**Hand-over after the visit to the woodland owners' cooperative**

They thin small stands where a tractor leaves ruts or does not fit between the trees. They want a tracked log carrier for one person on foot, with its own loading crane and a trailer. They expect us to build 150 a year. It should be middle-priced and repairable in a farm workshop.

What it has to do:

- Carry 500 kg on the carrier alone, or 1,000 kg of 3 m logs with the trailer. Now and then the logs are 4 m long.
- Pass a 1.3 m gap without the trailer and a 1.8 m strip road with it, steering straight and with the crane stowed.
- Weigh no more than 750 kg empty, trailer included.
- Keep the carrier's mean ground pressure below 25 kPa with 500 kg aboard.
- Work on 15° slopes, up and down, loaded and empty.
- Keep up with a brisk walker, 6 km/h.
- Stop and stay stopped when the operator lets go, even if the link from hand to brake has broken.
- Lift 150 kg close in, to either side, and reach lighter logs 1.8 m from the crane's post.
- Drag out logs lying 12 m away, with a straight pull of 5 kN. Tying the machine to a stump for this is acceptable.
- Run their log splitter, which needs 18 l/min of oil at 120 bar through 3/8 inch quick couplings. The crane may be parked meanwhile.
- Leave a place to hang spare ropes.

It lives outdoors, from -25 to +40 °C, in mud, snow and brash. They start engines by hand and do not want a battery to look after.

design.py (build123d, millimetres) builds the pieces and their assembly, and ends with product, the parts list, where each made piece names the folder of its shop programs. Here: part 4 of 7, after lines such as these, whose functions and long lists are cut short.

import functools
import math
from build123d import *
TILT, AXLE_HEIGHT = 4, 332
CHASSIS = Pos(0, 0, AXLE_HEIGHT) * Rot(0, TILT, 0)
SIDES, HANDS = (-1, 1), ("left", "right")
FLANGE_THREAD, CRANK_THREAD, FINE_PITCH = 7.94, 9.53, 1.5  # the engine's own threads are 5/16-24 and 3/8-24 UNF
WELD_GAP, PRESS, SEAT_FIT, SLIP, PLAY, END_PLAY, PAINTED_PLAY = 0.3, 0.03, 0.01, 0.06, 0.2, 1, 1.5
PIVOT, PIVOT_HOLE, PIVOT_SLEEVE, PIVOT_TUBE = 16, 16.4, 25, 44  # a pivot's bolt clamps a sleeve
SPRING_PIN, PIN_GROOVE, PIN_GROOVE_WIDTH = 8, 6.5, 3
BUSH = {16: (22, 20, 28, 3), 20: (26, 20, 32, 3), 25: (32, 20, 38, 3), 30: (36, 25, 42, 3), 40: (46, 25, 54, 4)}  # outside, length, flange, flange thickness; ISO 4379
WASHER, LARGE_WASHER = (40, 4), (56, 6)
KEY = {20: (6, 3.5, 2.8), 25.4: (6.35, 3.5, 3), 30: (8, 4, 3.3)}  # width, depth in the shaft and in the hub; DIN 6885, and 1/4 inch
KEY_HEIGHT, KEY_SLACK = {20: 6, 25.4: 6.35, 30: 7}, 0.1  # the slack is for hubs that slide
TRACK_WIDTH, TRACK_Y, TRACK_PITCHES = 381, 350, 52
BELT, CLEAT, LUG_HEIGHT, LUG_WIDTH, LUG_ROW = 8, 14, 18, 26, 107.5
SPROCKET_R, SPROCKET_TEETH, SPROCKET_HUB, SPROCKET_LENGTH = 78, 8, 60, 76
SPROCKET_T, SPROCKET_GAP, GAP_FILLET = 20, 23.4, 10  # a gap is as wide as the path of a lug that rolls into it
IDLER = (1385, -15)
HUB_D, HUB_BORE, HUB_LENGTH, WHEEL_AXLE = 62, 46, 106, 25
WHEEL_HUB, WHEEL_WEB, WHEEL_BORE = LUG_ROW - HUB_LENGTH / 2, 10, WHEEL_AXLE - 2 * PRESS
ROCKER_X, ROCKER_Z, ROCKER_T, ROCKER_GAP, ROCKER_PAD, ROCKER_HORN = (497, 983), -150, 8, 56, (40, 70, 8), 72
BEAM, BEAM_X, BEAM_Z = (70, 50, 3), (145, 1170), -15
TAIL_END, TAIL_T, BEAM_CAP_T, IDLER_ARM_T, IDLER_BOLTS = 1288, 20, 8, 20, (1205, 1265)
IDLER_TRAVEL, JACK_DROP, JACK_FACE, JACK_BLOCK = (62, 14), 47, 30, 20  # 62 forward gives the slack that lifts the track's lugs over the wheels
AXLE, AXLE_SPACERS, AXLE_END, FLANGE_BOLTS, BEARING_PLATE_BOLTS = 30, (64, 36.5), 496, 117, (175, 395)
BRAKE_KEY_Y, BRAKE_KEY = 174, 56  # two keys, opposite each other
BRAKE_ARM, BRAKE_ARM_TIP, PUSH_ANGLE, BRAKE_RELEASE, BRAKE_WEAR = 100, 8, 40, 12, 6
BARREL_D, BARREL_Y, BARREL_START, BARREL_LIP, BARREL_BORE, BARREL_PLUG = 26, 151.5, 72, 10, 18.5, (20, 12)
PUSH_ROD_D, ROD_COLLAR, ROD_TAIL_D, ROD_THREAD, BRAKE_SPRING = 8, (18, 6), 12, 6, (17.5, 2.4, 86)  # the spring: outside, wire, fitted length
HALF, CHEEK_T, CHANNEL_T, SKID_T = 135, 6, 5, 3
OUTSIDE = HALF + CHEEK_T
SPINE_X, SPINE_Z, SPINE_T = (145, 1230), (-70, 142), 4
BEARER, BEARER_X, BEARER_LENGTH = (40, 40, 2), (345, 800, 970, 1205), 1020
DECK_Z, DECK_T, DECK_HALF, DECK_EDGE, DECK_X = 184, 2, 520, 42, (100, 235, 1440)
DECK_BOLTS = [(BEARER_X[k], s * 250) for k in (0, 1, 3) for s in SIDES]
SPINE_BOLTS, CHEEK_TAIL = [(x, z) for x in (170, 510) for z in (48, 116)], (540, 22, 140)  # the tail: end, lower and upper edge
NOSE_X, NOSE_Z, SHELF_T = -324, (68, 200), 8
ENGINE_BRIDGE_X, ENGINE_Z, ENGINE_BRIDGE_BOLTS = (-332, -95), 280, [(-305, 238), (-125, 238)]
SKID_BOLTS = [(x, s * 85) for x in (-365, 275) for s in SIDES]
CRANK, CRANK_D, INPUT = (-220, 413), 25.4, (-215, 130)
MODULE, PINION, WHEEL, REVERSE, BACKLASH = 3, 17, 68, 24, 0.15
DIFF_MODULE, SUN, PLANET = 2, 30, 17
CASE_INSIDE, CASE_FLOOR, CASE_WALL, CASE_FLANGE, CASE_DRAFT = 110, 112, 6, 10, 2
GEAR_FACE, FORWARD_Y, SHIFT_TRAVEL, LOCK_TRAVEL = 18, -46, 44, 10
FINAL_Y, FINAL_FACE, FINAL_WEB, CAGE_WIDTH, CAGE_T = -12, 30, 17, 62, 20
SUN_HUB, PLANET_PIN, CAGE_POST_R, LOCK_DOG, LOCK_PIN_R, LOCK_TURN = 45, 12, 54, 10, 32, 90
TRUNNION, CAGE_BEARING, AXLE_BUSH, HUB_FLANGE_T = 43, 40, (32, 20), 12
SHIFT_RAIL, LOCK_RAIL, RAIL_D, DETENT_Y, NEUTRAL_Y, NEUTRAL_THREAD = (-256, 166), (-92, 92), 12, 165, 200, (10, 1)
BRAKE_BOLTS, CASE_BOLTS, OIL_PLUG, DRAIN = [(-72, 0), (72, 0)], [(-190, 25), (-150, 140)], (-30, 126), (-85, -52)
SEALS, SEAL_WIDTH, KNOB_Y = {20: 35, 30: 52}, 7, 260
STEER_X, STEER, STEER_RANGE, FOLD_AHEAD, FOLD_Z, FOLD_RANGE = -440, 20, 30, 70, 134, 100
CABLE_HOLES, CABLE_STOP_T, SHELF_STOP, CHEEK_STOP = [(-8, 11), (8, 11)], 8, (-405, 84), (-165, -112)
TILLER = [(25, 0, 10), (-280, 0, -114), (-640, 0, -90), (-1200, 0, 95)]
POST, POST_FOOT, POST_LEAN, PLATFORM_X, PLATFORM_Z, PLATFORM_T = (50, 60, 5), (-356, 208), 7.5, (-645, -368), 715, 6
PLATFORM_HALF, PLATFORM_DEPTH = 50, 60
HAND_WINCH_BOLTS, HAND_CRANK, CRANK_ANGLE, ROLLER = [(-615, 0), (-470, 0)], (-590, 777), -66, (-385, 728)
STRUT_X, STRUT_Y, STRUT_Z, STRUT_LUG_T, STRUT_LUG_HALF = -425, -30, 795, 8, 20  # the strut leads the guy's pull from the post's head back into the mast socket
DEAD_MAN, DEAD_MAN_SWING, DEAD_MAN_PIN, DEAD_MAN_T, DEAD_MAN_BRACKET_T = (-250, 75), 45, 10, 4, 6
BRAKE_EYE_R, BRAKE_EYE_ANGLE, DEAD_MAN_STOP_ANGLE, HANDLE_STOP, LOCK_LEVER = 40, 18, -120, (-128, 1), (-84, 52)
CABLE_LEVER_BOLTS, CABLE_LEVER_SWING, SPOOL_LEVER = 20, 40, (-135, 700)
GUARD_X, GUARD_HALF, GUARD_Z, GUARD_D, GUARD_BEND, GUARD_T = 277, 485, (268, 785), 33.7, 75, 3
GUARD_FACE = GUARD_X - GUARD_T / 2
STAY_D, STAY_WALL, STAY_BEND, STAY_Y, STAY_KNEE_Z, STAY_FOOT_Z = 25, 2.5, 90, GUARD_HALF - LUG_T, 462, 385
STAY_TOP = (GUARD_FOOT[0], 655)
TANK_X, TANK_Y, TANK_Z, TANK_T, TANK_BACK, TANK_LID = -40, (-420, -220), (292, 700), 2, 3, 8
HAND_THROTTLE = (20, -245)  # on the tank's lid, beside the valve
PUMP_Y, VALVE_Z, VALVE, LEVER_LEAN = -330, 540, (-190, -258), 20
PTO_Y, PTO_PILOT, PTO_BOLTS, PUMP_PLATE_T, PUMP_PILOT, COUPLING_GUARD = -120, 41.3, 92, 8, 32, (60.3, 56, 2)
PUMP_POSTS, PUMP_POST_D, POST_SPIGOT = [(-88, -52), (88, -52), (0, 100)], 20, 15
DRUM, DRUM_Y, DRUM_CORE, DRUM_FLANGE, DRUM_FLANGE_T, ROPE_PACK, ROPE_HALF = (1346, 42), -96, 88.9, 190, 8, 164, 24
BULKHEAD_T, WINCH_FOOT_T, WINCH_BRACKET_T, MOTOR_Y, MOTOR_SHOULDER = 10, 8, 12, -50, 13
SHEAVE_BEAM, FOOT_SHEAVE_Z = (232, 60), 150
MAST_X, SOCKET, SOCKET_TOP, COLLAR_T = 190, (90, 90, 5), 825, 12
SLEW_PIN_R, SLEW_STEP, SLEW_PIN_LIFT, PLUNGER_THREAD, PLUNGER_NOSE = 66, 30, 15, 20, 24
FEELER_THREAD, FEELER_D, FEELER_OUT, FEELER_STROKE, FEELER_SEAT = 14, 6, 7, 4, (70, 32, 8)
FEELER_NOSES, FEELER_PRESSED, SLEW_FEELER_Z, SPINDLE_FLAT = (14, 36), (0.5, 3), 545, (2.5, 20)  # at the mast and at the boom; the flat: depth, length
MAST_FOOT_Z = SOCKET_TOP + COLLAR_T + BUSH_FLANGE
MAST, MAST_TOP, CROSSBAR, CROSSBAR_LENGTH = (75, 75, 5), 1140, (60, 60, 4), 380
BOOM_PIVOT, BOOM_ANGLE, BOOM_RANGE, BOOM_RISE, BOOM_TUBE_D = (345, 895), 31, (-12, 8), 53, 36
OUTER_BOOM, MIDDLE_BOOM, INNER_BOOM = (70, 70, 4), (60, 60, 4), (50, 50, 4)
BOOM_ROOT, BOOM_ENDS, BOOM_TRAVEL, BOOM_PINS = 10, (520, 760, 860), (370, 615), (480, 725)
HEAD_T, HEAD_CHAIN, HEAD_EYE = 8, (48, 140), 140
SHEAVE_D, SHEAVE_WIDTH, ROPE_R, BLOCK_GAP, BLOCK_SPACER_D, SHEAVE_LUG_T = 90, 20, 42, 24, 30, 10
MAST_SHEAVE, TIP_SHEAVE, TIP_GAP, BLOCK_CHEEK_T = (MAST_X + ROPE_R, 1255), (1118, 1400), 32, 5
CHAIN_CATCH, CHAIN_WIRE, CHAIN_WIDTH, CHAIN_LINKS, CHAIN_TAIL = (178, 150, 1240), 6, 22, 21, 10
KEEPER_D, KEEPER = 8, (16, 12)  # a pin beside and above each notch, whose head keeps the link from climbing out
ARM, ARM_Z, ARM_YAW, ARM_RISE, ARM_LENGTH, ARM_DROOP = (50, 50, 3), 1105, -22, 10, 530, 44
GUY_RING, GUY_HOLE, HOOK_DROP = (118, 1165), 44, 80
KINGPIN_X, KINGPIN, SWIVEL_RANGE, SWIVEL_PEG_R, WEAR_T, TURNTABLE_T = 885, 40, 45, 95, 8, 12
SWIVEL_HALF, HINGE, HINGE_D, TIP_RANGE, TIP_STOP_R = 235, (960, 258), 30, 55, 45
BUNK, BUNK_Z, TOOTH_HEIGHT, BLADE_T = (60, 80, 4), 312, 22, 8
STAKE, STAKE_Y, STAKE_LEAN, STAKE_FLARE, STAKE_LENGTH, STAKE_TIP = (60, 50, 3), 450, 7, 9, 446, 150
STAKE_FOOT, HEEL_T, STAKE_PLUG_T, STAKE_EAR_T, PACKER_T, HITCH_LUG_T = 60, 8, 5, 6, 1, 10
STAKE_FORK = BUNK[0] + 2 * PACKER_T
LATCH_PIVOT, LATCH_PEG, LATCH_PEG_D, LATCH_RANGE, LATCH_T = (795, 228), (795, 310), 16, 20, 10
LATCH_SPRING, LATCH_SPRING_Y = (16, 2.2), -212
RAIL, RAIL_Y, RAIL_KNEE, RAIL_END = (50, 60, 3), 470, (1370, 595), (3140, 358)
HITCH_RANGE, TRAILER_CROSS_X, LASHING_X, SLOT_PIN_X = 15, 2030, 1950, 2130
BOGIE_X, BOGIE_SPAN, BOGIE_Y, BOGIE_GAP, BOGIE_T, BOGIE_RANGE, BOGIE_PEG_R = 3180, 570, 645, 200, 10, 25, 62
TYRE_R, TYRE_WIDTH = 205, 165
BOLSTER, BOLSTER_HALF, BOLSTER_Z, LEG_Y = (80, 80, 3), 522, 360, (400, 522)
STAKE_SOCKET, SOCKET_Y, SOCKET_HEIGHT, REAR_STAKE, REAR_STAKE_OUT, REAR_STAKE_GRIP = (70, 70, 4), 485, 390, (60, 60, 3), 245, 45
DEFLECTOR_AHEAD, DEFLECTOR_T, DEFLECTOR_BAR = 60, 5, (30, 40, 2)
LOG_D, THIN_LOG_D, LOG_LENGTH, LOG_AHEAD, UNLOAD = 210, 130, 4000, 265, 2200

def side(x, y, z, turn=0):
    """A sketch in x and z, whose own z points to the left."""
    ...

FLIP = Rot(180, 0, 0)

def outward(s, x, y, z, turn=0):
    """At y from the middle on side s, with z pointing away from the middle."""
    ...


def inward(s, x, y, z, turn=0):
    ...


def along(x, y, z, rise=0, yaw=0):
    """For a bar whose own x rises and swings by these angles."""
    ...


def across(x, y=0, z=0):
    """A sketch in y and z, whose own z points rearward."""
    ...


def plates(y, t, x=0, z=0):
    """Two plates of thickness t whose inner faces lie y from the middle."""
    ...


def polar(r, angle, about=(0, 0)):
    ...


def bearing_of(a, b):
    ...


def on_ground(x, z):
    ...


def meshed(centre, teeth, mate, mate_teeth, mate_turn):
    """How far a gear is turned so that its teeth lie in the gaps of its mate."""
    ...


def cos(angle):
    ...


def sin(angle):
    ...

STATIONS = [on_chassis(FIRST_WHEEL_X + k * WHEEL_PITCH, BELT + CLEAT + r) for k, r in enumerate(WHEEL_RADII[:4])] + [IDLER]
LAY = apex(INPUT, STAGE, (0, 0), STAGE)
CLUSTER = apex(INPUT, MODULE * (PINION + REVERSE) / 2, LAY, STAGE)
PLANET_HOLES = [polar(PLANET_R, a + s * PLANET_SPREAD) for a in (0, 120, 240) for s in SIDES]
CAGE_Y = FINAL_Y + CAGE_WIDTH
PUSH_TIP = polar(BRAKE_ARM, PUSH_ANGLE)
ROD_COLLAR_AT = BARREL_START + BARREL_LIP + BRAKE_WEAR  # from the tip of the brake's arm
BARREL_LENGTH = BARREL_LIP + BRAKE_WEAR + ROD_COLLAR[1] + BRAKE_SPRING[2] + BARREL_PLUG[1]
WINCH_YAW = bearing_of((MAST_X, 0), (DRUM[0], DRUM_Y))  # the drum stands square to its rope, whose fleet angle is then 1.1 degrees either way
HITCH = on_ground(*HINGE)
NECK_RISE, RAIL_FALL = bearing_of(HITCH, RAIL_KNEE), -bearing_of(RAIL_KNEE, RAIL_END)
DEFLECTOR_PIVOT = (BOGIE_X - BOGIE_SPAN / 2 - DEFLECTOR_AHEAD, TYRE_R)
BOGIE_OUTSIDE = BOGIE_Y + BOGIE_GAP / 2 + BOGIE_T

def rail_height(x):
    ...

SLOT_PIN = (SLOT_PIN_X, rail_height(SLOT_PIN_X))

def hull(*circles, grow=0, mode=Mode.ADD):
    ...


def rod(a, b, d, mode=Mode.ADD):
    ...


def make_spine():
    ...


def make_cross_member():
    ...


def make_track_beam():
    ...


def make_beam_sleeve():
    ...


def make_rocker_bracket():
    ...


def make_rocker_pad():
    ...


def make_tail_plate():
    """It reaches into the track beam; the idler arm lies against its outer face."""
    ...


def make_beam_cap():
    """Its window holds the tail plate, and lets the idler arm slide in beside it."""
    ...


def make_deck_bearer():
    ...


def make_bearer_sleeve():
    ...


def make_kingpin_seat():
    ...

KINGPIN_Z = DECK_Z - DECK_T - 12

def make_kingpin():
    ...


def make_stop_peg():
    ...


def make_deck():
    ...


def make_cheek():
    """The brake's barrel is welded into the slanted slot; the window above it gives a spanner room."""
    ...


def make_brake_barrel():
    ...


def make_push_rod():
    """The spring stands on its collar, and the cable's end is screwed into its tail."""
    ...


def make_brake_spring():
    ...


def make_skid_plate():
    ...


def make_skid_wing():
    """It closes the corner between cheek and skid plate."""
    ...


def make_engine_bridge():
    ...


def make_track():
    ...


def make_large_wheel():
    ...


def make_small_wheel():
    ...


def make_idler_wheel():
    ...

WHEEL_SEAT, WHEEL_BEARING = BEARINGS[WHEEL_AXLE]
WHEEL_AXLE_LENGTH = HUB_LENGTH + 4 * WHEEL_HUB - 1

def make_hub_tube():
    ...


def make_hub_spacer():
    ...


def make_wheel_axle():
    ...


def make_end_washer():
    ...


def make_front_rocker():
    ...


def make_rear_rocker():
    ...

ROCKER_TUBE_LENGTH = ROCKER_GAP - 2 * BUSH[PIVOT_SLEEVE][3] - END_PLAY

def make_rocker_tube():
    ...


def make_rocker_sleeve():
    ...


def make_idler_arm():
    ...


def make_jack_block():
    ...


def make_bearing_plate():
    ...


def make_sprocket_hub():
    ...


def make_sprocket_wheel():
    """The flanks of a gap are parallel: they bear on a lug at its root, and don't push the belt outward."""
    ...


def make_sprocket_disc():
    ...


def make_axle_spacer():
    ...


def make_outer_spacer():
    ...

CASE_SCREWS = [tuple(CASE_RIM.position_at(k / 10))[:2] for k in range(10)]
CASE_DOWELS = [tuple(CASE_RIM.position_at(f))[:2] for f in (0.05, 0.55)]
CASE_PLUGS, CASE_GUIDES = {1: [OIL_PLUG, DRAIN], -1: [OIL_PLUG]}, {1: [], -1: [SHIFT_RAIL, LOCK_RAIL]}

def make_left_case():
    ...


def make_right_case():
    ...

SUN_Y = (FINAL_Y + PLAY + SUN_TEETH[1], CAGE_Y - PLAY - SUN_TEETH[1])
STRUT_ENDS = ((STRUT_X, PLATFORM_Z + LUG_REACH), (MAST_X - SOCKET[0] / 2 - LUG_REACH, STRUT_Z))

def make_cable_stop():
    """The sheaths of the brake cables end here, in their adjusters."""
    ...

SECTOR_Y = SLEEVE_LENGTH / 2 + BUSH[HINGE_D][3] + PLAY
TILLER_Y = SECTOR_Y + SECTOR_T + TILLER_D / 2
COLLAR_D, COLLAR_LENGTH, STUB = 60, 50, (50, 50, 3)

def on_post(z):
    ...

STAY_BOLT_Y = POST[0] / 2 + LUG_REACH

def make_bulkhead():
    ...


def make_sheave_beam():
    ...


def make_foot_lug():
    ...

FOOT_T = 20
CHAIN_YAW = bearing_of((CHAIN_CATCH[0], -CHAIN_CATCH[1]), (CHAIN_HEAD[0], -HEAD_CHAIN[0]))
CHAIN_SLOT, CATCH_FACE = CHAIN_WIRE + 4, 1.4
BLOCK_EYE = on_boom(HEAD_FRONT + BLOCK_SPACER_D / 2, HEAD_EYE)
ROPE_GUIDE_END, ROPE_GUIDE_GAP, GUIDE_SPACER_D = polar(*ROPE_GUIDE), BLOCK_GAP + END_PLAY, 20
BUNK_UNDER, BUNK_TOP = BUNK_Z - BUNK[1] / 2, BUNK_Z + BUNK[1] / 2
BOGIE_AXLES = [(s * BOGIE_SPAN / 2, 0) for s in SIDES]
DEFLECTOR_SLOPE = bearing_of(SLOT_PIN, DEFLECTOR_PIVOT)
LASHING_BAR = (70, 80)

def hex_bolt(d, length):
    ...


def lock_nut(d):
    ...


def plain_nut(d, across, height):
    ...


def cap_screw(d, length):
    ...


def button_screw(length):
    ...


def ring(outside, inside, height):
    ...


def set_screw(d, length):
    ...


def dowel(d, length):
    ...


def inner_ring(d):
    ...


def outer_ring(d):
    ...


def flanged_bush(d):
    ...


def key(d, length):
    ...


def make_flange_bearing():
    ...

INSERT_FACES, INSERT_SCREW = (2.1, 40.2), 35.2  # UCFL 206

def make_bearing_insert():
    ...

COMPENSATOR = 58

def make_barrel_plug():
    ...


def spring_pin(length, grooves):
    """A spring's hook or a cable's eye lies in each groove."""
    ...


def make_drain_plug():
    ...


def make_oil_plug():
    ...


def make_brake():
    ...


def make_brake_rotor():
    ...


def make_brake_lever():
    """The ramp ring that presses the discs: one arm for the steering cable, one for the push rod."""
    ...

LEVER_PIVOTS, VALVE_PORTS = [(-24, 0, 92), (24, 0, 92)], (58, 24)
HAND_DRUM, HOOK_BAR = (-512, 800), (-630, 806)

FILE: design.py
# The load lies on the rear edges of bunk blade and bolster.
LOG_FRONT = on_ground(KINGPIN_X + BLADE_T / 2, BUNK_TOP + TOOTH_HEIGHT)
LOG_FALL = -bearing_of(LOG_FRONT, (BOGIE_X + BOLSTER[0] / 2 - 2 * BOLSTER[2], BOLSTER_Z + BOLSTER[1] / 2 + 0.03))
LOAD = Pos(LOG_FRONT[0], 0, LOG_FRONT[1]) * Rot(0, LOG_FALL, 0)
LOG_ROW = LOG_D * cos(30)
LOGS = [(LOG_D * (k - (count - 1) / 2), LOG_D / 2 + row * LOG_ROW) for row, count in enumerate((4, 3)) for k in range(count)] + [(-LOG_D / 2, LOG_D / 2 + 2 * LOG_ROW)]
THIN_LOG = (LOG_D / 2, LOGS[4][1] + math.sqrt((LOG_D + THIN_LOG_D) ** 2 - LOG_D ** 2) / 2)
LOG_SHIFTS = (10, -20, 30, 0, 0, 20, 40, 130)
STRAP_WIDTH, STRAP_T, LASHING_Y = 35, 2, RAIL_Y + RAIL[0] / 2
LASHING = LOAD.inverse() * Pos(LASHING_X, 0, rail_height(LASHING_X))


def make_log():
    with BuildPart() as p:
        rod((0, 0, 0), (LOG_LENGTH, 0, 0), LOG_D)
    return p.part


def make_thin_log():
    with BuildPart() as p:
        rod((0, 0, 0), (LOG_LENGTH - 200, 0, 0), THIN_LOG_D)
    return p.part


def make_strap():
    """One length of webbing over the load, with an eye round the bar of each lashing ring."""
    bar = LASHING.position.Z + sum(LASHING_BAR) / 2
    loop = [(LASHING_Y + 3, bar, 6), (*LOGS[6], LOG_D / 2 + 0.05), (*THIN_LOG, THIN_LOG_D / 2 + 0.05), (*LOGS[7], LOG_D / 2 + 0.05), (-LASHING_Y - 3, bar, 6)]
    with BuildPart() as p:
        with BuildSketch(Plane.YZ):
            hull(*loop, grow=STRAP_T)
            hull(*loop, mode=Mode.SUBTRACT)
            with Locations((0, bar - 10)):
                Rectangle(2 * LASHING_Y + 6, 20, mode=Mode.SUBTRACT)
            with Locations(*[c[:2] for c in (loop[0], loop[-1])]):
                Circle(6 + STRAP_T)
                Rectangle(6.1, LASHING_BAR[1] - LASHING_BAR[0] + 0.1, mode=Mode.SUBTRACT)
        extrude(amount=STRAP_WIDTH / 2, both=True)
    return p.part


# Parts list. Every place is given on the chassis; what stands on the ground starts from GROUND.

S355, S235, GEAR_STEEL, SHAFT_STEEL, SPRING_STEEL = "structural steel S355", "mild steel S235", "case-hardening steel 16MnCr5", "hardened shaft steel", "spring steel"
C45, TOUGH_STEEL, FREE_CUTTING, CAST_ALLOY, ACETAL, NYLON = "steel C45", "alloy steel 42CrMo4", "free-cutting steel 11SMnPb30", "aluminium A356", "acetal (POM)", "PA6-GF30"
BLACK, RED, YELLOW, ZINC, BARE = "#121418 paint", "#c4161f paint", "#f0b400 paint", "zinc steel", "steel"
BLACK_PLASTIC, RED_PLASTIC, RUBBER = "black plastic", "#c4161f plastic", "black rubber"
ENGINE_UNIT = "petrol motor Honda GX270, 6.3 kW at 3600 rpm, 19 N m"
WINCH_UNIT = "winch drive: orbital hydraulic motor 315 cm3, 140 bar, with load-holding valve, spring-applied brake and cable-worked free-spool clutch with drag"
PUMP_UNIT = "gear pump 6 cm3, 21 l/min at 140 bar"
VALVE_UNIT = "sectional valve: a spring-centred motor spool (A and B to tank in neutral), a spool with quick couplings and a detent, relief 140 bar, vented over a 35 bar pilot"
FEELER_UNITS = [f"hydraulic plunger valve 2/2 for pilot lines, M14 x 1.5, with spring, {state} when pressed" for state in ("open", "shut")]
THROTTLE_UNIT = "hand throttle lever with friction, 25 mm pull, and a switch that closes above idle"
NEUTRAL_UNIT = "neutral switch M10 x 1 with sprung ball, closed when pressed"
BALL_UNIT = "spherical plain bearing GEH 30, 30 x 55 x 32, sealed, maintenance-free"
BRAKE_UNIT = "enclosed ball-ramp disc brake, 400 N m at 250 N on either arm, with return spring"
CABLE_LEVER_UNIT = "cable control lever with a detent at each end, 10 mm pull"
HAND_WINCH_UNIT = "hand winch 500 kg with load brake, wire and hook"
PLUNGER_UNIT = "spring-loaded index plunger M20 x 1.5 with rest position, pin 12 mm, stroke 15 mm"
TYRE_UNIT = "wheel 16 x 6.50-8 with bearings, 25 mm bore"
PITCHES = {5: 0.8, 6: 1, FLANGE_THREAD: 1.058, 8: 1.25, CRANK_THREAD: 1.058, 10: 1.5, 12: 1.75, 14: 2, 16: 2, 20: 1.5}
PIECES, PLACE, BODY, NUT_SEATS, NUT_OF = {}, {}, {}, {}, {}
GROUND, HOME = CHASSIS.inverse(), [Pos()]


def copies(name, entry, shape, places, body):
    """Lists a piece and places its copies; several bodies share the copies evenly."""
    PIECES[name] = entry
    bodies = [body] if isinstance(body, str) else body
    for k, place in enumerate(places):
        PLACE[f"{name}-{k + 1}"] = CHASSIS * place
        BODY[f"{name}-{k + 1}"] = bodies[k * len(bodies) // len(places)]
    return [CHASSIS * place * shape for place in places]


def made(maker, material, finish, places, body="chassis", name=None, **more):
    folder = maker.__name__.removeprefix("make_")
    return copies(name or folder.replace("_", " ").capitalize(), {"folder": folder, "material": material, "finish": finish, **more}, maker(), places, body)


def bought(name, sold_as, shape, grams, finish, places, body="chassis", material="steel", **more):
    return copies(name, {"bought": sold_as, "grams": grams, "material": material, "finish": finish, **more}, shape, places, body)


def standard(name, size, shape, places, body="chassis"):
    return copies(name, {"bought": size}, shape, places, body)


def thread(d, start, end, male=False, pitch=None):
    return {"male": male, "d": d, "pitch": pitch or PITCHES[d], "from": list(start), "to": list(end)}


def shank(d, length, pitch=None):
    return [thread(d, (0, 0, 0), (0, 0, -length), True, pitch)]


def bolts(name, d, length, places, body="chassis", grip=0, socket=False):
    """With a grip, each bolt gets a lock nut that far from its head."""
    if socket:
        placed = standard(name, f"ISO4762 M{d}x{length}", cap_screw(d, length), places, body)
    elif d == PIVOT and grip and length > 50:
        tip = thread(d, (0, 0, -min(grip - 4, length - 38)), (0, 0, -length), male=True)
        placed = bought(name, f"hexagon bolt ISO 4014 M{d}x{length} 8.8", hex_bolt(d, length), round(38 + 1.55 * length), ZINC, places, body, threads=[tip])
    else:
        placed = standard(name, f"ISO4017 M{d}x{length}", hex_bolt(d, length), places, body)
    for copy, place in zip(every(name), places if grip else ()):
        NUT_SEATS.setdefault(d, []).append((copy, place * Pos(0, 0, -grip) * FLIP))
    return placed


def lock_nuts(d):
    name, (held, places) = f"Lock nut M{d}", zip(*NUT_SEATS[d])
    NUT_OF.update({bolt: f"{name}-{k + 1}" for k, bolt in enumerate(held)})
    return standard(name, f"ISO7040 M{d}", lock_nut(d), places, [BODY[bolt] for bolt in held])


def bushes(name, d, places, body):
    outside, length, flange, thick = BUSH[d]
    grams = round(0.0069 * ((outside ** 2 - d ** 2) * length + (flange ** 2 - outside ** 2) * thick))
    return bought(name, f"flanged self-lubricating bronze bush {d} x {outside} x {length}", flanged_bush(d), grams, "bronze", places, body, "phosphor bronze")


def races(name, d, places, body, inner, sealed=False):
    shape, size = (inner_ring if inner else outer_ring)(d), "6008" if d == CAGE_BEARING else f"62{d // 5:02}"
    if sealed:
        return bought(name, f"sealed ball bearing {size}-2RS", shape, 40 if inner else 90, BARE, places, body)
    if d == CAGE_BEARING:
        return bought(name, f"ball bearing {size}", shape, 65 if inner else 125, BARE, places, body)
    return standard(name, f"BEARING {size}", shape, places, body)


def spring_pins(name, length, grooves, places, body):
    return bought(name, f"grooved spring anchor pin {SPRING_PIN} x {length}, stainless", spring_pin(length, grooves), round(0.39 * length), BARE, places, body, "stainless steel 304")


def keys(name, d, length, places, body):
    width, height = KEY[d][0], KEY_HEIGHT[d]
    return bought(name, f"parallel key {'1/4 inch,' if d == CRANK_D else 'DIN 6885 A'} {width} x {height} x {length}", key(d, length), round(0.0075 * width * height * length), BARE, places, body)


def seals(name, d, places):
    return bought(name, f"lip seal {d} x {SEALS[d]} x {SEAL_WIDTH}", ring(SEALS[d], d, SEAL_WIDTH), round(d / 3), RUBBER, places, material="rubber NBR")


def every(*names):
    return [copy for name in names for copy in PLACE if name in (copy, copy.rsplit("-", 1)[0])]


def share(k, count, *names):
    """The k-th of so many equal shares of each piece's copies."""
    return [copy for group in map(every, names) for copy in group[k * len(group) // count:(k + 1) * len(group) // count]]


def up(places, *heights, flip=False):
    return [place * Pos(0, 0, z) * (FLIP if flip else Pos()) for place in places for z in heights]


def ends(places, length):
    """Both ends of what runs along z from each place, with z pointing away from it."""
    return [end for place in places for end in (place * Pos(0, 0, length), place * FLIP)]


def both(y, points, way=outward):
    return [way(s, x, y, z) for s in SIDES for x, z in points]


def hooked(place, spring, pins, z):
    """A tension spring from the first pin toward the second, at that height over their plane."""
    return place * Pos(*pins[0], z) * Rot(0, 0, bearing_of(*pins)) * across(-(PIN_GROOVE + spring[1]) / 2)


UPRIGHT, CROSSWISE = Rot(0, -90, 0), Rot(0, 0, 90)
AXLES, BRAKES = [f"{hand} axle" for hand in HANDS], [f"{hand} brake" for hand in HANDS]
ROCKERS = [f"{hand} {end} rocker" for hand in HANDS for end in ("front", "rear")]
ROCKER_PLATES = [f"{end} rocker-{k}" for k in (1, 2) for end in ("Front", "Rear")]
WHEELS = [f"{hand} wheel {k + 1}" for hand in HANDS for k in range(len(STATIONS))]
CARRIERS = [body for k in (0, 2) for body in (ROCKERS[k], ROCKERS[k], ROCKERS[k + 1], ROCKERS[k + 1], "chassis")]
PLANETS = [f"planet {k + 1}" for k in range(len(PLANET_HOLES))]
BOGIES, DEFLECTORS = [f"{hand} bogie" for hand in HANDS], [f"{hand} deflector" for hand in HANDS]
STAKES, STAKE_PINS = [f"{hand} rear stake" for hand in HANDS], [f"{hand} stake pin" for hand in HANDS]
TYRES = [f"{hand} {end} tyre" for hand in HANDS for end in ("front", "rear")]
RAILS, VALVE_LEVERS, CABLE_LEVERS = ["shift rail", "lock rail"], ["winch lever", "outlet lever"], ["lock lever", "free-spool lever"]
SHEAVES, BOOM_LOCKS, CHAINS = ["mast sheave", "tip sheave", "foot sheave"], ["middle pin", "inner pin"], [f"{hand} chain" for hand in HANDS]
KEEPERS = [f"{hand} {end} keeper" for end in ("mast", "head") for hand in HANDS]
PUSH_RODS, FEELERS = [f"{hand} push rod" for hand in HANDS], ["slew feeler", "boom feeler"]
SHEAVE_CARRIERS = ["mast", "inner boom", "chassis"]
GUY_SLACK = 1440  # the guy is paid out before the crane is slewed
UNHOOKED = {**dict.fromkeys(KEEPERS, 85), **dict.fromkeys(CHAINS, 200)}
UNLOCKED = {**UNHOOKED, **dict.fromkeys(BOOM_LOCKS, 85)}

HUB_AT = [side(x, s * TRACK_Y, z) for s in SIDES for x, z in STATIONS]
HUB_BEARING_AT = up(HUB_AT, -HUB_LENGTH / 2, HUB_LENGTH / 2 - WHEEL_BEARING)
WHEEL_STACK = HUB_LENGTH / 2 + 2 * WHEEL_HUB
ROCKER_AT = [side(x, s * TRACK_Y, ROCKER_Z) for s in SIDES for x in ROCKER_X]
BEAM_OUTSIDE = TRACK_Y + BEAM[0] / 2
AXLE_AT = [outward(s, 0, 0, 0, turn) for s, turn in zip(SIDES, (0, LOCK_TURN))]
FLANGE_BEARING_AT = both(BEAM_OUTSIDE, [(0, 0)], inward)
SUN_AT = [axle * Pos(0, 0, s * y) for s, axle, y in zip(SIDES, AXLE_AT, SUN_Y)]
SPROCKET_AT = up(AXLE_AT, TRACK_Y - LUG_ROW, TRACK_Y + LUG_ROW)
BRAKE_AT = [outward(s, 0, OUTSIDE, 0, 90 - 90 * s) for s in SIDES]
CHEEK_STOP_AT = [across(CHEEK_STOP[0], s * OUTSIDE, CHEEK_STOP[1]) * Rot(0, 0, -90 * s) for s in SIDES]
COMPENSATOR_AT = [stop * Pos(*hole) * FLIP for stop, hole in zip(CHEEK_STOP_AT, CABLE_HOLES[::-1])]
BRAKE_LEVER_AT = [BRAKE_AT[0], BRAKE_AT[1] * Pos(0, 0, 20) * Rot(0, 180, 0)]
PUSH_AT = [Pos(PUSH_TIP[0], s * BARREL_Y, PUSH_TIP[1]) * Rot(0, -PUSH_ANGLE, 0) for s in SIDES]
ADJUSTER_AT = both(SHELF_STOP[1] + CABLE_STOP_T, [(SHELF_STOP[0] + CABLE_HOLES[1][0], NOSE_Z[0] + CABLE_HOLES[1][1])])
IDLER_AT = [side(IDLER[0], s * TRACK_Y, IDLER[1]) for s in SIDES]
JACK_AT = [Pos(TAIL_END - JACK_BLOCK, s * TRACK_Y, IDLER[1] - JACK_DROP) for s in SIDES]
JACK_SCREW = 120


def wheel_places(*stations):
    """Two twins on each axle, back to back across a row of lugs."""
    hubs = [hub for k, hub in enumerate(HUB_AT) if k % len(STATIONS) in stations]
    places = [hub * half * twin for hub in hubs for half in (Pos(), FLIP) for twin in (Pos(0, 0, HUB_LENGTH / 2), Pos(0, 0, WHEEL_STACK) * FLIP)]
    return places, [body for k, body in enumerate(WHEELS) if k % len(STATIONS) in stations]


LAY_TURN = meshed(LAY, PINION, (0, 0), WHEEL, 0)
LAY_AT = side(LAY[0], 0, LAY[1], LAY_TURN)
INPUT_AT = side(INPUT[0], 0, INPUT[1], meshed(INPUT, PINION, LAY, WHEEL, LAY_TURN))
CLUSTER_AT = side(CLUSTER[0], 0, CLUSTER[1], meshed(CLUSTER, PINION, LAY, WHEEL, LAY_TURN) + 8 * 360 / PINION)
PINION_Y = FORWARD_Y + 20
CASE_AT = [side(0, 0, 0)]
RAIL_AT = [outward(1, x, 0, z, 90) for x, z in (SHIFT_RAIL, LOCK_RAIL)]
DETENT_AT, NEUTRAL_AT = ([RAIL_AT[0] * Pos(0, 0, y) * Rot(0, 90, 0)] for y in (DETENT_Y, NEUTRAL_Y))
CAGE_AT = [outward(1, 0, 0, 0)]


def planet_places():
    """In each pair, the first rolls on the left sun and the second on the right one."""
    places = []
    for left, right in zip(PLANET_HOLES[::2], PLANET_HOLES[1::2]):
        turn = meshed(left, PLANET, (0, 0), SUN, 0)
        places += [side(left[0], CAGE_Y - PLAY, left[1], turn), outward(1, right[0], FINAL_Y + PLAY, right[1], meshed(right, PLANET, left, PLANET, turn))]
    return places


ENGINE_AT, CRANK_AT = [Pos(CRANK[0], 0, CRANK[1])], [side(CRANK[0], 0, CRANK[1])]
VALVE_AT = Pos(*VALVE, VALVE_Z)
LEVER_AT = [VALVE_AT * Pos(*pivot) * Rot(-LEVER_LEAN, 0, 0) for pivot in LEVER_PIVOTS]
THROTTLE_AT = [Pos(*HAND_THROTTLE, TANK_Z[1] + TANK_LID) * Rot(0, 0, 180)]
WINCH_AT = Pos(DRUM[0], DRUM_Y, 0) * Rot(0, 0, WINCH_YAW) * Pos(-DRUM[0], -DRUM_Y, 0)
DRUM_AT = WINCH_AT * side(DRUM[0], DRUM_Y, DRUM[1])
WINCH_MOTOR_AT = [WINCH_AT * outward(1, DRUM[0], MOTOR_Y, DRUM[1], 90)]
DRUM_END_AT = up(WINCH_MOTOR_AT, -MOTOR_SHOULDER - SPROCKET_LENGTH, flip=True)
PUMP_POST_AT = [CRANK_AT[0] * Pos(*post, -PTO_Y) for post in PUMP_POSTS]
POST_END_AT = ends(PUMP_POST_AT, PTO_Y - PUMP_Y)
HAND_CRANK_AT = [side(HAND_CRANK[0], 0, HAND_CRANK[1], CRANK_ANGLE)]
ROLLER_AT = side(ROLLER[0], -PLATFORM_HALF, ROLLER[1], 90)

YOKE_AT = Pos(STEER_X, 0, FOLD_Z) * Rot(0, 0, STEER)
FOLD_AT = YOKE_AT * side(-FOLD_AHEAD, 0, 0)
TILLER_AT = YOKE_AT * Pos(-FOLD_AHEAD, -TILLER_Y, 0)
HANDLE_AT = TILLER_AT * Location(Plane(TILLER[-1], x_dir=(0, 1, 0), z_dir=Vector(*TILLER[-1]) - Vector(*TILLER[-2])))
DEAD_MAN_AT = HANDLE_AT * Location(Plane((0, -DEAD_MAN[1], DEAD_MAN[0]), x_dir=(0, 0, 1), z_dir=(1, 0, 0)))
DEAD_MAN_LEVER_AT = DEAD_MAN_AT * Rot(0, 0, DEAD_MAN_SWING)
HANDLE_STOP_AT = DEAD_MAN_AT * Location(Plane((*HANDLE_STOP, 0), x_dir=(0, 0, -1), z_dir=(1, 0, 0)))
ADJUSTER_AT += [HANDLE_STOP_AT * Pos(*hole) * FLIP for hole in CABLE_HOLES]
CABLE_LEVER_AT = [DEAD_MAN_AT * Pos(*LOCK_LEVER, DEAD_MAN_BRACKET_T / 2), Location(Plane((GUARD_FACE, *SPOOL_LEVER), x_dir=(0, -1, 0), z_dir=(-1, 0, 0)))]
CABLE_LEVER_SEAT = [[lever * Pos(s * CABLE_LEVER_BOLTS, 0, -t) * FLIP for s in SIDES] for lever, t in zip(CABLE_LEVER_AT, (DEAD_MAN_BRACKET_T, GUARD_T))]
COLLAR_AT = FOLD_AT * Pos(0, 0, -SECTOR_Y - COLLAR_LENGTH)
POST_AT = along(POST_FOOT[0], 0, POST_FOOT[1], 90 + POST_LEAN)
PLATFORM_FLOOR_Z = PLATFORM_Z - PLATFORM_DEPTH
STRUT_RISE = bearing_of(*STRUT_ENDS)
STRUT_EYE_AT = [side(x, STRUT_Y, z) for x, z in STRUT_ENDS]
STAY_EYE_AT = [side(STAY_TOP[0], -STAY_Y, STAY_TOP[1], 180), Location(Plane((on_post(STAY_FOOT_Z), -STAY_BOLT_Y, STAY_FOOT_Z), x_dir=(0, -1, 0), z_dir=(-cos(POST_LEAN), 0, -sin(POST_LEAN))))]

MAST_AT = Pos(MAST_X, 0, 0)
PLUNGER_AT = [MAST_AT * Pos(-SLEW_PIN_R, 0, MAST_FOOT_Z + FOOT_T)]
BOOM_PIN_AT = side(BOOM_PIVOT[0], 0, BOOM_PIVOT[1])
BOOM_AT = along(BOOM_PIVOT[0], 0, BOOM_PIVOT[1], BOOM_ANGLE) * Pos(0, 0, BOOM_RISE)
CHAIN_AT = [along(CHAIN_CATCH[0], s * CHAIN_CATCH[1], CHAIN_CATCH[2], yaw=-s * CHAIN_YAW) for s in SIDES]
HEAD_AT = BOOM_AT * across(BOOM_ENDS[2], 0, -BOOM_RISE)
FEELER_AT = [across(MAST_X - SOCKET[0] / 2 - FEELER_SEAT[2], 0, SLEW_FEELER_Z) * FLIP, BOOM_AT * across(-22 - FEELER_SEAT[2], 0, (INNER_BOOM[2] - INNER_BOOM[1]) / 2) * FLIP]
KEEPER_AT = [chain * across(CATCH_FACE, s * KEEPER[0], KEEPER[1]) * FLIP * CROSSWISE for s, chain in zip(SIDES, CHAIN_AT)]
KEEPER_AT += [HEAD_AT * Pos(s * (HEAD_CHAIN[0] + KEEPER[0]), HEAD_CHAIN[1] + KEEPER[1], HEAD_T) * CROSSWISE for s in SIDES]
SHEAVE_AT = [side(x, 0, z) for x, z in (MAST_SHEAVE, TIP_SHEAVE)] + [MAST_AT * Rot(0, 0, WINCH_YAW) * side(ROPE_R, 0, FOOT_SHEAVE_Z)]
BLOCK_AT = [side(BLOCK_EYE[0], 0, BLOCK_EYE[1])]
GUIDE_END_AT = [SHEAVE_AT[1] * Pos(*ROPE_GUIDE_END)]
ARM_AT = along(MAST_X + MAST[0] / 2, 0, ARM_Z, ARM_RISE, ARM_YAW)
GUY_AT = Pos(GUY_RING[0], 0, GUY_RING[1]) * Rot(0, -bearing_of(HAND_DRUM, GUY_RING), 0) * Pos(5 - GUY_HOLE / 2, 0, 0)
ROPE_LEAD = 90 + bearing_of(MAST_SHEAVE, TIP_SHEAVE)
ROPE_EXIT = Pos(TIP_SHEAVE[0], 0, TIP_SHEAVE[1]) * Rot(0, -TILT, 0) * Pos(ROPE_R, 0, 0)
HOOK_AT = ROPE_EXIT * Pos(0, 0, -HOOK_DROP)

KINGPIN_AT = Pos(KINGPIN_X, 0, 0)
BUNK_AT = [Pos(KINGPIN_X, 0, BUNK_Z) * Rot(0, 0, 90 * s) for s in SIDES]
STAKE_AT = [bunk * along(STAKE_Y, 0, 0, 90 - STAKE_LEAN) for bunk in BUNK_AT]
STAKE_BOLT_AT = [across(KINGPIN_X + STAKE_FORK / 2 + STAKE_EAR_T, s * STAKE_Y, BUNK_Z) for s in SIDES]
HINGE_AT = side(HINGE[0], 0, HINGE[1])
LATCH_AT = side(LATCH_PIVOT[0], LATCH_T + PLAY - SWIVEL_HALF, LATCH_PIVOT[1])
LATCH_SPRING_Z = LATCH_T + PLAY - SWIVEL_HALF - LATCH_SPRING_Y
CHEEK_Y = SWIVEL_HALF + 10.5

NECK_AT = [GROUND * along(HITCH[0], s * RAIL_Y, HITCH[1], NECK_RISE) for s in SIDES]
HITCH_EYE_AT = [neck * outward(s, 0, 0, 0) for s, neck in zip(SIDES, NECK_AT)]
TRAILER_RAIL_AT = [GROUND * along(RAIL_KNEE[0], s * RAIL_Y, RAIL_KNEE[1], -RAIL_FALL) for s in SIDES]
BOLSTER_AT = GROUND * Pos(BOGIE_X, 0, BOLSTER_Z)
BOGIE_AT = [GROUND * outward(s, BOGIE_X, 0, TYRE_R) for s in SIDES]
TYRE_AT = [GROUND * side(BOGIE_X + x, s * BOGIE_Y, TYRE_R) for s in SIDES for x, z in BOGIE_AXLES]
SOCKET_AT = [BOLSTER_AT * Pos(0, s * SOCKET_Y, BOLSTER[1] / 2) for s in SIDES]
DEFLECTOR_AT = GROUND * along(DEFLECTOR_PIVOT[0], 0, DEFLECTOR_PIVOT[1], DEFLECTOR_SLOPE)
LOAD_AT = GROUND * LOAD
LASHING_AT = LOAD_AT * Pos(LASHING.position.X, 0, LASHING.position.Z)
TYRE_END_AT = ends(up(TYRE_AT, -BOGIE_GAP / 2 - BOGIE_T), BOGIE_GAP + 2 * BOGIE_T)
DEFLECTOR_SEAT = 2.5 + DEFLECTOR_T + PLAY
DEFLECTOR_BOLT_AT = [GROUND * place for place in both(BOGIE_OUTSIDE, [DEFLECTOR_PIVOT]) + both(LASHING_Y, [SLOT_PIN])]


def on_ground_plates(y, t, x, z):
    return [GROUND * place for place in plates(y, t, x, z)]


# Joints, joins and steps, in the frame of the floor

def point(place, *at):
    return [round(v, 3) for v in (place * Pos(*at or (0, 0, 0))).position]


def way(place, *direction):
    return [round(v, 6) for v in ((place * Pos(*direction)).position - place.position).normalized()]


def joint(name, on, moves, copy, kind="hinge", axis=(0, 0, 1), **more):
    """A joint through the origin of a copy, on one of that copy's own axes."""
    return {"name": name, "type": kind, "on": on, "moves": moves, "at": point(PLACE[copy]), "axis": way(PLACE[copy], *axis), **more}


def roller(body, on, copy, **more):
    """It turns about the sprocket axis or one parallel to it; forward travel is positive."""
    return {**joint(body, on, body, copy, **more), "axis": [0, -1, 0]}


def joined(kind, mate, *names):
    """Each copy of these pieces with its share of the mate's copies."""
    mates = every(mate) if isinstance(mate, str) else mate
    pairs = [(group, max(len(group), len(mates))) for group in map(every, names)]
    return [[group[k * len(group) // count], mates[k * len(mates) // count], kind] for group, count in pairs for k in range(count)]


def stops(name, limits, *between):
    return [{"joint": name, "at": at, "between": list(between)} for at in limits]


def put(names, direction=None, travel=0, frame=CHASSIS, **more):
    names = [copy for name in ([names] if isinstance(names, str) else names) for copy in ([name] if name[0] == "@" else every(name))]
    return [{"put": names, **({"from": way(frame, *direction), "travel": travel} if direction else {}), **more}]


def steered(names, *moves, frame=CHASSIS):
    return put(names, path=[[round(v * Vector(*move).length, 3) for v in way(frame, *move)] for move in moves])


def fit(names, travel, axis=(0, 0, 1)):
    """Each copy comes along one of its own axes; those that come the same way share a step."""
    ways = {}
    for copy in every(*[names] if isinstance(names, str) else names):
        ways.setdefault(tuple(round(v, 4) + 0 for v in way(PLACE[copy], *axis)), []).append(copy)
    return [{"put": group, "from": way(PLACE[group[0]], *axis), "travel": travel} for group in ways.values()]


def screwed(names, travel=45, nut_travel=25):
    names = every(*[names] if isinstance(names, str) else names)
    return fit(names, travel) + fit([NUT_OF[bolt] for bolt in names if bolt in NUT_OF], nut_travel)


def tucked(names, travel, *moves):
    """The nuts of these bolts are led in from the side."""
    nuts = [NUT_OF[bolt] for bolt in every(*[names] if isinstance(names, str) else names)]
    return [{"put": [nut], "path": [[travel * v for v in way(PLACE[nut], *UP)], *steered(nut, *moves)[0]["path"]]} for nut in nuts]


def built(name, *steps):
    return [{"group": name, "steps": [step for part in steps for step in part]}]


def through(body, place, *points):
    return [[body, point(place, *p[:3]), *([way(place, *p[3:])] if p[3:] else [])] for p in points]


def cable(d, finish, *runs):
    return {"d": d, "finish": finish, "through": [p for run in runs for p in run]}


def cheek_stop(s):
    """Where a steering cable enters the compensator on side s, and where it leaves the stop."""
    return [(CHEEK_STOP[0] + x, s * (OUTSIDE + CABLE_HOLES[1][1]), CHEEK_STOP[1] + CABLE_HOLES[1][0], *REAR) for x in (-COMPENSATOR - 4, 14)]


def over_sheave(body, k, *angles):
    return through(body, CHASSIS * SHEAVE_AT[k], *[(*polar(ROPE_R, a), 0, *polar(1, a - 90), 0) for a in angles])

def tiller_run(y, lift, s):
    """A cable along the tiller, with a loop over its hinge."""
    return (through("tiller", CHASSIS * TILLER_AT, (-660, y, -82 + lift), (-460, y, -102 + lift), (-290, y, -108 + lift), (-165, y / 2, -12))
            + through("yoke", CHASSIS * YOKE_AT, (-155 - 10 * s, 35 * s - 80, 150 - 20 * s + y / 3), (-90 - 20 * s, 85 * s - 5, 205 - 10 * s + y / 3)))


def sprung(copy, start, end, length):
    return {"copy": copy, "from": [start, point(PLACE[copy])], "to": [end, point(PLACE[copy], 0, 0, length)]}


UP, DOWN, LEFT, RIGHT, FRONT, REAR = (0, 0, 1), (0, 0, -1), (0, -1, 0), (0, 1, 0), (-1, 0, 0), (1, 0, 0)
OUT, IN = (LEFT, RIGHT), (RIGHT, LEFT)


def hub_steps(k):
    """Bearings, spacer, axle and four wheels go into one hub tube."""
    def own(*names):
        return share(k, len(HUB_AT), *names)

    wheels = [copy for copy in every("Large wheel", "Small wheel", "Idler wheel") if BODY[copy] == WHEELS[k]]
    rings = own("Hub outer ring", "Hub inner ring")
    steps = put(rings[0::2], RIGHT, 20) + put(own("Hub spacer"), LEFT, 100) + put(rings[1::2], LEFT, 20) + put(own("Wheel axle"), LEFT, 230)
    for wheel, direction in zip(wheels, (LEFT, LEFT, RIGHT, RIGHT)):
        steps += put(wheel, direction, 115)
    return steps + fit(own("Wheel washer"), 10) + fit(own("Wheel bolt, thread lock"), 25)


def rocker_steps(k):
    hubs = [n for n, body in enumerate(CARRIERS) if body == ROCKERS[k]]
    tubes = [every("Hub tube")[n] for n in hubs] + share(k, 4, "Rocker tube")
    return built(ROCKERS[k], put(ROCKER_PLATES[k]), put(tubes, LEFT, 65), fit(share(k, 4, "Rocker bush"), 20), put(share(k, 4, "Rocker sleeve"), LEFT, 60), *map(hub_steps, hubs)) + put("@" + ROCKERS[k], DOWN, 260)


def idler_steps(k):
    hub, name = 5 * k + 4, f"{HANDS[k]} idler"
    steps = built(name, put(share(k, 2, "Idler arm")), put(every("Hub tube")[hub], LEFT, 65), hub_steps(hub))
    return steps + put("@" + name, REAR, 200) + fit(share(k, 2, "Idler washer"), 10) + screwed(share(k, 2, "Idler bolt"), 70)


def sprocket_steps(k):
    discs, name = share(k, 4, "Sprocket disc"), f"sprocket {k + 1}"
    steps = built(name, put(share(k, 4, "Sprocket hub")), fit(share(k, 4, "Sprocket wheel"), 50), fit(discs[:1], 15, DOWN), fit(discs[1:], 15))
    return fit(share(k, 4, "Sprocket key"), 10, REAR) + steps + put("@" + name, OUT[k // 2], 300)


def axle_steps(k):
    """Brake, sprockets and outer bearing of one side."""
    def own(*names):
        return share(k, 2, *names)

    out, bearing = OUT[k], [f"Flange bearing-{k + 1}", f"Bearing insert-{k + 1}"]
    steps = put(("Left axle", "Right axle")[k], out, 170) + fit(own("Brake key"), 10, REAR) + put(own("Brake", "Brake rotor", "Brake lever"), out, 370) + fit(own("Brake bolt, thread lock"), 30)
    steps += fit(own("Push rod"), 190) + fit(own("Brake spring"), 100) + fit(own("Barrel plug"), 15)
    steps += sprocket_steps(2 * k) + put(own("Axle spacer"), out, 220)
    steps += built(f"{HANDS[k]} bearing plate", put(own("Bearing plate")), put(bearing, IN[k], 20), fit(f"Insert screw-{k + 1}", 10), screwed(own("Flange bearing bolt")))
    steps += put(f"@{HANDS[k]} bearing plate", out, 160) + screwed(own("Bearing plate bolt"), 105) + put(own("Outer spacer"), out, 120)
    return steps + sprocket_steps(2 * k + 1) + fit(own("Axle washer"), 10) + fit(own("Axle bolt, thread lock"), 25)


def bearing_steps(shaft, k, travel):
    """A bearing is pressed on its shaft, up to the shoulder."""
    return put([f"{shaft} outer ring-{k + 1}", f"{shaft} inner ring-{k + 1}"], OUT[k], travel)


def bogie_steps(k):
    def own(*names):
        return share(k, 2, *names)

    out, floor = OUT[k], Pos()
    steps = put(own("Bogie tube")) + put(own("Inner bogie beam"), IN[k], 15, floor) + put(own("Outer bogie beam"), out, 15, floor) + fit(own("Bogie bush"), 25)
    for wheel in (2 * k, 2 * k + 1):
        steps += put(share(wheel, 4, "Rim", "Tyre"), DOWN, 260, floor)
    steps += put(own("Trailer axle"), out, 230, floor) + fit(own("Tyre washer"), 10) + fit(own("Tyre bolt, thread lock"), 25)
    steps = built(BOGIES[k], steps) + put("@" + BOGIES[k], out, 250, floor) + fit(own("Bogie washer"), 10) + fit(own("Bogie bolt, thread lock"), 40)
    steps += built(DEFLECTORS[k], put(("Left deflector", "Right deflector")[k]), fit(own("Deflector bar"), 20, RIGHT))
    steps += put(NUT_OF[own("Deflector bolt")[0]], DOWN, 220, floor)
    return steps + put(every("Deflector washer")[k::2], out, 10, floor) + put("@" + DEFLECTORS[k], out, 100, floor) + fit(own("Deflector bolt", "Slot bolt"), 85) + tucked(own("Slot bolt"), 25, (0, 0, -300))


def stake_steps(k):
    name = f"{HANDS[k]} stake"
    return built(name, put(share(k, 2, "Bunk stake")), fit(share(k, 2, "Stake tip"), 20, REAR), fit(share(k, 2, "Stake plug"), 10, DOWN)) + put("@" + name, OUT[k], 120)


if __name__ == "__main__":
    assembly = Compound(children=[
        *made(make_spine, S235, BLACK, HOME),  # Spine
        *made(make_cross_member, S355, BLACK, [Pos(x, BEAM[0] / 2 - TRACK_Y, BEAM_Z) * CROSSWISE for x in ROCKER_X]),  # Cross member
        *made(make_track_beam, S355, BLACK, [Pos(BEAM_X[0], s * TRACK_Y, BEAM_Z) for s in SIDES]),  # Track beam
        *made(make_beam_sleeve, S235, BLACK, both(TRACK_Y - BEAM[0] / 2, [(x, BEAM_Z) for x in BEARING_PLATE_BOLTS])),  # Beam sleeve
        *made(make_rocker_bracket, S355, BLACK, up(ROCKER_AT, ROCKER_GAP / 2, -ROCKER_GAP / 2 - 6)),  # Rocker bracket
        *made(make_rocker_pad, S355, BLACK, [Pos(x + end * (ROCKER_HORN - 2), s * TRACK_Y, BEAM_Z - BEAM[1] / 2 - ROCKER_PAD[2]) for s in SIDES for x in ROCKER_X for end in SIDES]),  # Rocker pad
        *made(make_beam_cap, S355, BLACK, [across(BEAM_X[1], s * TRACK_Y, BEAM_Z) * Rot(0, 0, 90 - 90 * s) for s in SIDES]),  # Beam cap
        *made(make_tail_plate, S355, BLACK, plates(TRACK_Y - IDLER_ARM_T / 2 - TAIL_T, TAIL_T, *IDLER)),  # Tail plate
        *made(make_jack_block, S235, BLACK, JACK_AT),  # Jack block
        *made(make_bulkhead, S235, BLACK, [across(SPINE_X[1])]),  # Bulkhead
        *made(make_sheave_beam, S355, BLACK, [Pos(SHEAVE_BEAM[0], 0, SHEAVE_BEAM[1]) * CROSSWISE]),  # Sheave beam
        *made(make_foot_lug, S355, BLACK, up(SHEAVE_AT[2:], BLOCK_GAP / 2, -BLOCK_GAP / 2 - SHEAVE_LUG_T)),  # Foot lug
        *made(make_deck_bearer, S355, BLACK, [Pos(x, 0, SPINE_Z[1] + BEARER[1] / 2) * CROSSWISE for x in BEARER_X]),  # Deck bearer
        *made(make_bearer_sleeve, S235, BLACK, [Pos(x, y, SPINE_Z[1]) for x, y in DECK_BOLTS]),  # Bearer sleeve
        *made(make_kingpin_seat, S355, BLACK, up([KINGPIN_AT], KINGPIN_Z)),  # Kingpin seat
        *made(make_kingpin, S355, BARE, up([KINGPIN_AT], KINGPIN_Z)),  # Kingpin
        *made(make_stop_peg, S355, BLACK, [Pos(KINGPIN_X, SWIVEL_PEG_R, KINGPIN_Z)], name="Swivel peg"),  # Swivel peg
        *made(make_deck, S235, BLACK, [Pos(0, 0, DECK_Z)]),  # Deck
        *copies("Deck screw", {"bought": "ISO7380 M8x55"}, button_screw(55), [Pos(x, y, DECK_Z) for x, y in DECK_BOLTS], "chassis"),  # Deck screw
        *standard("Deck nut", "ISO7040 M8", lock_nut(8), [Pos(x, y, SPINE_Z[1]) * FLIP for x, y in DECK_BOLTS]),  # Deck nut
        *made(make_cheek, S355, BLACK, plates(HALF, CHEEK_T)),  # Cheek
        *made(make_cable_stop, S355, BLACK, CHEEK_STOP_AT, name="Cheek cable stop"),  # Cheek cable stop
        *made(make_skid_wing, S235, BLACK, plates(OUTSIDE, SKID_T)),  # Skid wing
        *made(make_brake_barrel, S355, BLACK, up(PUSH_AT, BARREL_START)),  # Brake barrel
        *bolts("Cheek bolt", 16, 35, both(OUTSIDE, SPINE_BOLTS), grip=CHEEK_T + SPINE_T),  # Cheek bolt
        *made(make_skid_plate, S235, BLACK, HOME),  # Skid plate
        *bolts("Front skid bolt", 8, 20, [Pos(x, y, NOSE_Z[0]) for x, y in SKID_BOLTS[:2]]),  # Front skid bolt
        *bought("Weld nut", "hexagon weld nut DIN 929 M8", plain_nut(8, 14, 6.5), 6, BLACK, [Pos(x, y, NOSE_Z[0] - SHELF_T - 3) * FLIP for x, y in SKID_BOLTS[:2]], threads=[thread(8, (0, 0, 0), (0, 0, 6.5))]),  # Weld nut
        *bolts("Rear skid bolt", 8, 20, [Pos(x, y, SPINE_Z[0] - 3) * FLIP for x, y in SKID_BOLTS[2:]], grip=SPINE_T + 3),  # Rear skid bolt
        *made(make_engine_bridge, S235, BLACK, HOME),  # Engine bridge
        *bolts("Bridge bolt", 10, 25, both(OUTSIDE, ENGINE_BRIDGE_BOLTS), grip=CHEEK_T + CHANNEL_T),  # Bridge bolt

        *bought("Track", "rubber track 381 mm, 52 pitches, aramid cords", make_track(), 22000, "#26221f rubber", [side(0, s * TRACK_Y, 0) for s in SIDES], material="rubber"),  # Track
        *made(make_front_rocker, S355, BLACK, up(ROCKER_AT[::2], -ROCKER_T / 2), ROCKERS[::2]),  # Front rocker
        *made(make_rear_rocker, S355, BLACK, up(ROCKER_AT[1::2], -ROCKER_T / 2), ROCKERS[1::2]),  # Rear rocker
        *made(make_rocker_tube, S355, BLACK, up(ROCKER_AT, -ROCKER_TUBE_LENGTH / 2), ROCKERS),  # Rocker tube
        *bushes("Rocker bush", PIVOT_SLEEVE, ends(up(ROCKER_AT, -ROCKER_TUBE_LENGTH / 2), ROCKER_TUBE_LENGTH), ROCKERS),  # Rocker bush
        *made(make_rocker_sleeve, SHAFT_STEEL, BARE, up(ROCKER_AT, -ROCKER_GAP / 2)),  # Rocker sleeve
        *bolts("Rocker bolt", PIVOT, 90, both(TRACK_Y + ROCKER_GAP / 2 + 6, [(x, ROCKER_Z) for x in ROCKER_X]), grip=ROCKER_GAP + 12),  # Rocker bolt
        *made(make_idler_arm, S355, BLACK, up(IDLER_AT, -IDLER_ARM_T / 2)),  # Idler arm
        *standard("Idler washer", "ISO7089 M16", ring(30, 17, 3), both(TRACK_Y + IDLER_ARM_T / 2, [(x, IDLER[1]) for x in IDLER_BOLTS])),  # Idler washer
        *bolts("Idler bolt", 16, 65, both(TRACK_Y + IDLER_ARM_T / 2 + 3, [(x, IDLER[1]) for x in IDLER_BOLTS]), grip=3 + IDLER_ARM_T + TAIL_T),  # Idler bolt
        *bolts("Jack screw", 12, JACK_SCREW, up([jack * UPRIGHT for jack in JACK_AT], JACK_SCREW - (IDLER[0] - JACK_FACE - TAIL_END + JACK_BLOCK))),  # Jack screw
        *standard("Jack nut", "ISO4032 M12", plain_nut(12, 18, 10.8), [jack * UPRIGHT for jack in JACK_AT]),  # Jack nut
        *made(make_hub_tube, S355, BLACK, up(HUB_AT, -HUB_LENGTH / 2), CARRIERS),  # Hub tube
        *races("Hub outer ring", WHEEL_AXLE, HUB_BEARING_AT, CARRIERS, inner=False, sealed=True),  # Hub outer ring
        *races("Hub inner ring", WHEEL_AXLE, HUB_BEARING_AT, WHEELS, inner=True, sealed=True),  # Hub inner ring
        *made(make_hub_spacer, S235, BARE, up(HUB_AT, WHEEL_BEARING - HUB_LENGTH / 2), WHEELS),  # Hub spacer
        *made(make_wheel_axle, SHAFT_STEEL, BARE, up(HUB_AT, -WHEEL_AXLE_LENGTH / 2), WHEELS),  # Wheel axle
        *made(make_large_wheel, NYLON, "#2b2724 plastic", *wheel_places(0)),  # Large wheel
        *made(make_small_wheel, NYLON, "#2b2724 plastic", *wheel_places(1, 2, 3)),  # Small wheel
        *made(make_idler_wheel, NYLON, "#2b2724 plastic", *wheel_places(4)),  # Idler wheel
        *made(make_end_washer, S355, ZINC, ends(up(HUB_AT, -WHEEL_STACK), 2 * WHEEL_STACK), WHEELS, "Wheel washer"),  # Wheel washer
        *bolts("Wheel bolt, thread lock", 10, 20, up(ends(up(HUB_AT, -WHEEL_STACK), 2 * WHEEL_STACK), WASHER[1]), WHEELS),  # Wheel bolt, thread lock
        *made(make_bearing_plate, S355, BLACK, plates(BEAM_OUTSIDE, 8)),  # Bearing plate
        *bolts("Bearing plate bolt", 16, 100, both(BEAM_OUTSIDE + 8, [(x, BEAM_Z) for x in BEARING_PLATE_BOLTS]), grip=BEAM[0] + 8),  # Bearing plate bolt
        *bought("Flange bearing", "flange bearing UCFL 206", make_flange_bearing(), 640, "#2c3a4a paint", FLANGE_BEARING_AT, material="cast iron"),  # Flange bearing
        *bought("Bearing insert", "flange bearing UCFL 206", make_bearing_insert(), 290, BARE, FLANGE_BEARING_AT, AXLES, threads=[thread(5, (AXLE / 2, 0, INSERT_SCREW), (22, 0, INSERT_SCREW))]),  # Bearing insert
        *standard("Insert screw", "ISO4026 M5x6", set_screw(5, 6), [place * Pos(AXLE / 2 + 6, 0, INSERT_SCREW) * Rot(0, 90, 0) for place in FLANGE_BEARING_AT], AXLES),  # Insert screw
        *bolts("Flange bearing bolt", 14, 40, both(BEAM_OUTSIDE + 8, [(s * FLANGE_BOLTS / 2, 0) for s in SIDES]), grip=21),  # Flange bearing bolt
        *made(make_sprocket_hub, S355, BLACK, up(SPROCKET_AT, -SPROCKET_LENGTH / 2), AXLES),  # Sprocket hub
        *made(make_sprocket_wheel, S355, BLACK, up(SPROCKET_AT, -SPROCKET_T / 2), AXLES),  # Sprocket wheel
        *made(make_sprocket_disc, S355, BLACK, up(SPROCKET_AT, -35, 30), AXLES),  # Sprocket disc
        *keys("Sprocket key", AXLE, 63, SPROCKET_AT, AXLES),  # Sprocket key
        *made(make_axle_spacer, S235, ZINC, up(SPROCKET_AT[::2], SPROCKET_LENGTH / 2), AXLES),  # Axle spacer
        *made(make_outer_spacer, S235, ZINC, up(SPROCKET_AT[1::2], -SPROCKET_LENGTH / 2 - AXLE_SPACERS[1]), AXLES),  # Outer spacer
        *made(make_end_washer, S355, ZINC, up(AXLE_AT, AXLE_END), AXLES, "Axle washer"),  # Axle washer
        *bolts("Axle bolt, thread lock", 10, 20, up(AXLE_AT, AXLE_END + WASHER[1]), AXLES),  # Axle bolt, thread lock
        *bought("Brake", BRAKE_UNIT, make_brake(), 1500, BLACK, BRAKE_AT, material="aluminium"),  # Brake
        *bought("Brake rotor", BRAKE_UNIT, make_brake_rotor(), 1300, BARE, up(AXLE_AT, OUTSIDE), AXLES),  # Brake rotor
        *bought("Brake lever", BRAKE_UNIT, make_brake_lever(), 150, ZINC, BRAKE_LEVER_AT, BRAKES),  # Brake lever
        *made(make_push_rod, FREE_CUTTING, ZINC, up(PUSH_AT, BRAKE_ARM_TIP), PUSH_RODS),  # Push rod
        *made(make_brake_spring, SPRING_STEEL, ZINC, up(PUSH_AT, ROD_COLLAR_AT + ROD_COLLAR[1])),  # Brake spring
        *bought("Barrel plug", "Bowden cable end M20 x 1.5 with adjuster, wiper and locking patch", make_barrel_plug(), 42, ZINC, up(PUSH_AT, BARREL_START + BARREL_LENGTH), threads=shank(*BARREL_PLUG)),  # Barrel plug
        *keys("Brake key", AXLE, BRAKE_KEY, [key * Rot(0, 0, a) for key in up(AXLE_AT, BRAKE_KEY_Y) for a in (0, 180)], AXLES),  # Brake key
        *bolts("Brake bolt, thread lock", 10, 25, both(OUTSIDE + 6, BRAKE_BOLTS)),  # Brake bolt, thread lock

        *made(make_left_case, CAST_ALLOY, "aluminium", CASE_AT),  # Left case
        *made(make_right_case, CAST_ALLOY, "aluminium", CASE_AT),  # Right case
        *standard("Case dowel", "ISO2338 8x20", dowel(8, 20), [side(x, CASE_FLANGE, z) for x, z in CASE_DOWELS]),  # Case dowel
        *bolts("Case screw", 8, 35, [side(x, -CASE_FLANGE, z) for x, z in CASE_SCREWS], grip=2 * CASE_FLANGE, socket=True),  # Case screw
        *bolts("Case bolt, thread lock", 10, 20, both(OUTSIDE, CASE_BOLTS)),  # Case bolt, thread lock
        *bought("Oil plug", "oil filler plug M16 x 1.5 with breather", make_oil_plug(), 45, ZINC, both(HALF, [OIL_PLUG])[1:], threads=shank(16, 14, FINE_PITCH)),  # Oil plug
        *bought("Drain plug", "socket plug DIN 906 M16 x 1.5", make_drain_plug(), 14, ZINC, both(HALF - 1, CASE_PLUGS[1])[:2], threads=shank(16, 12, FINE_PITCH)),  # Drain plug
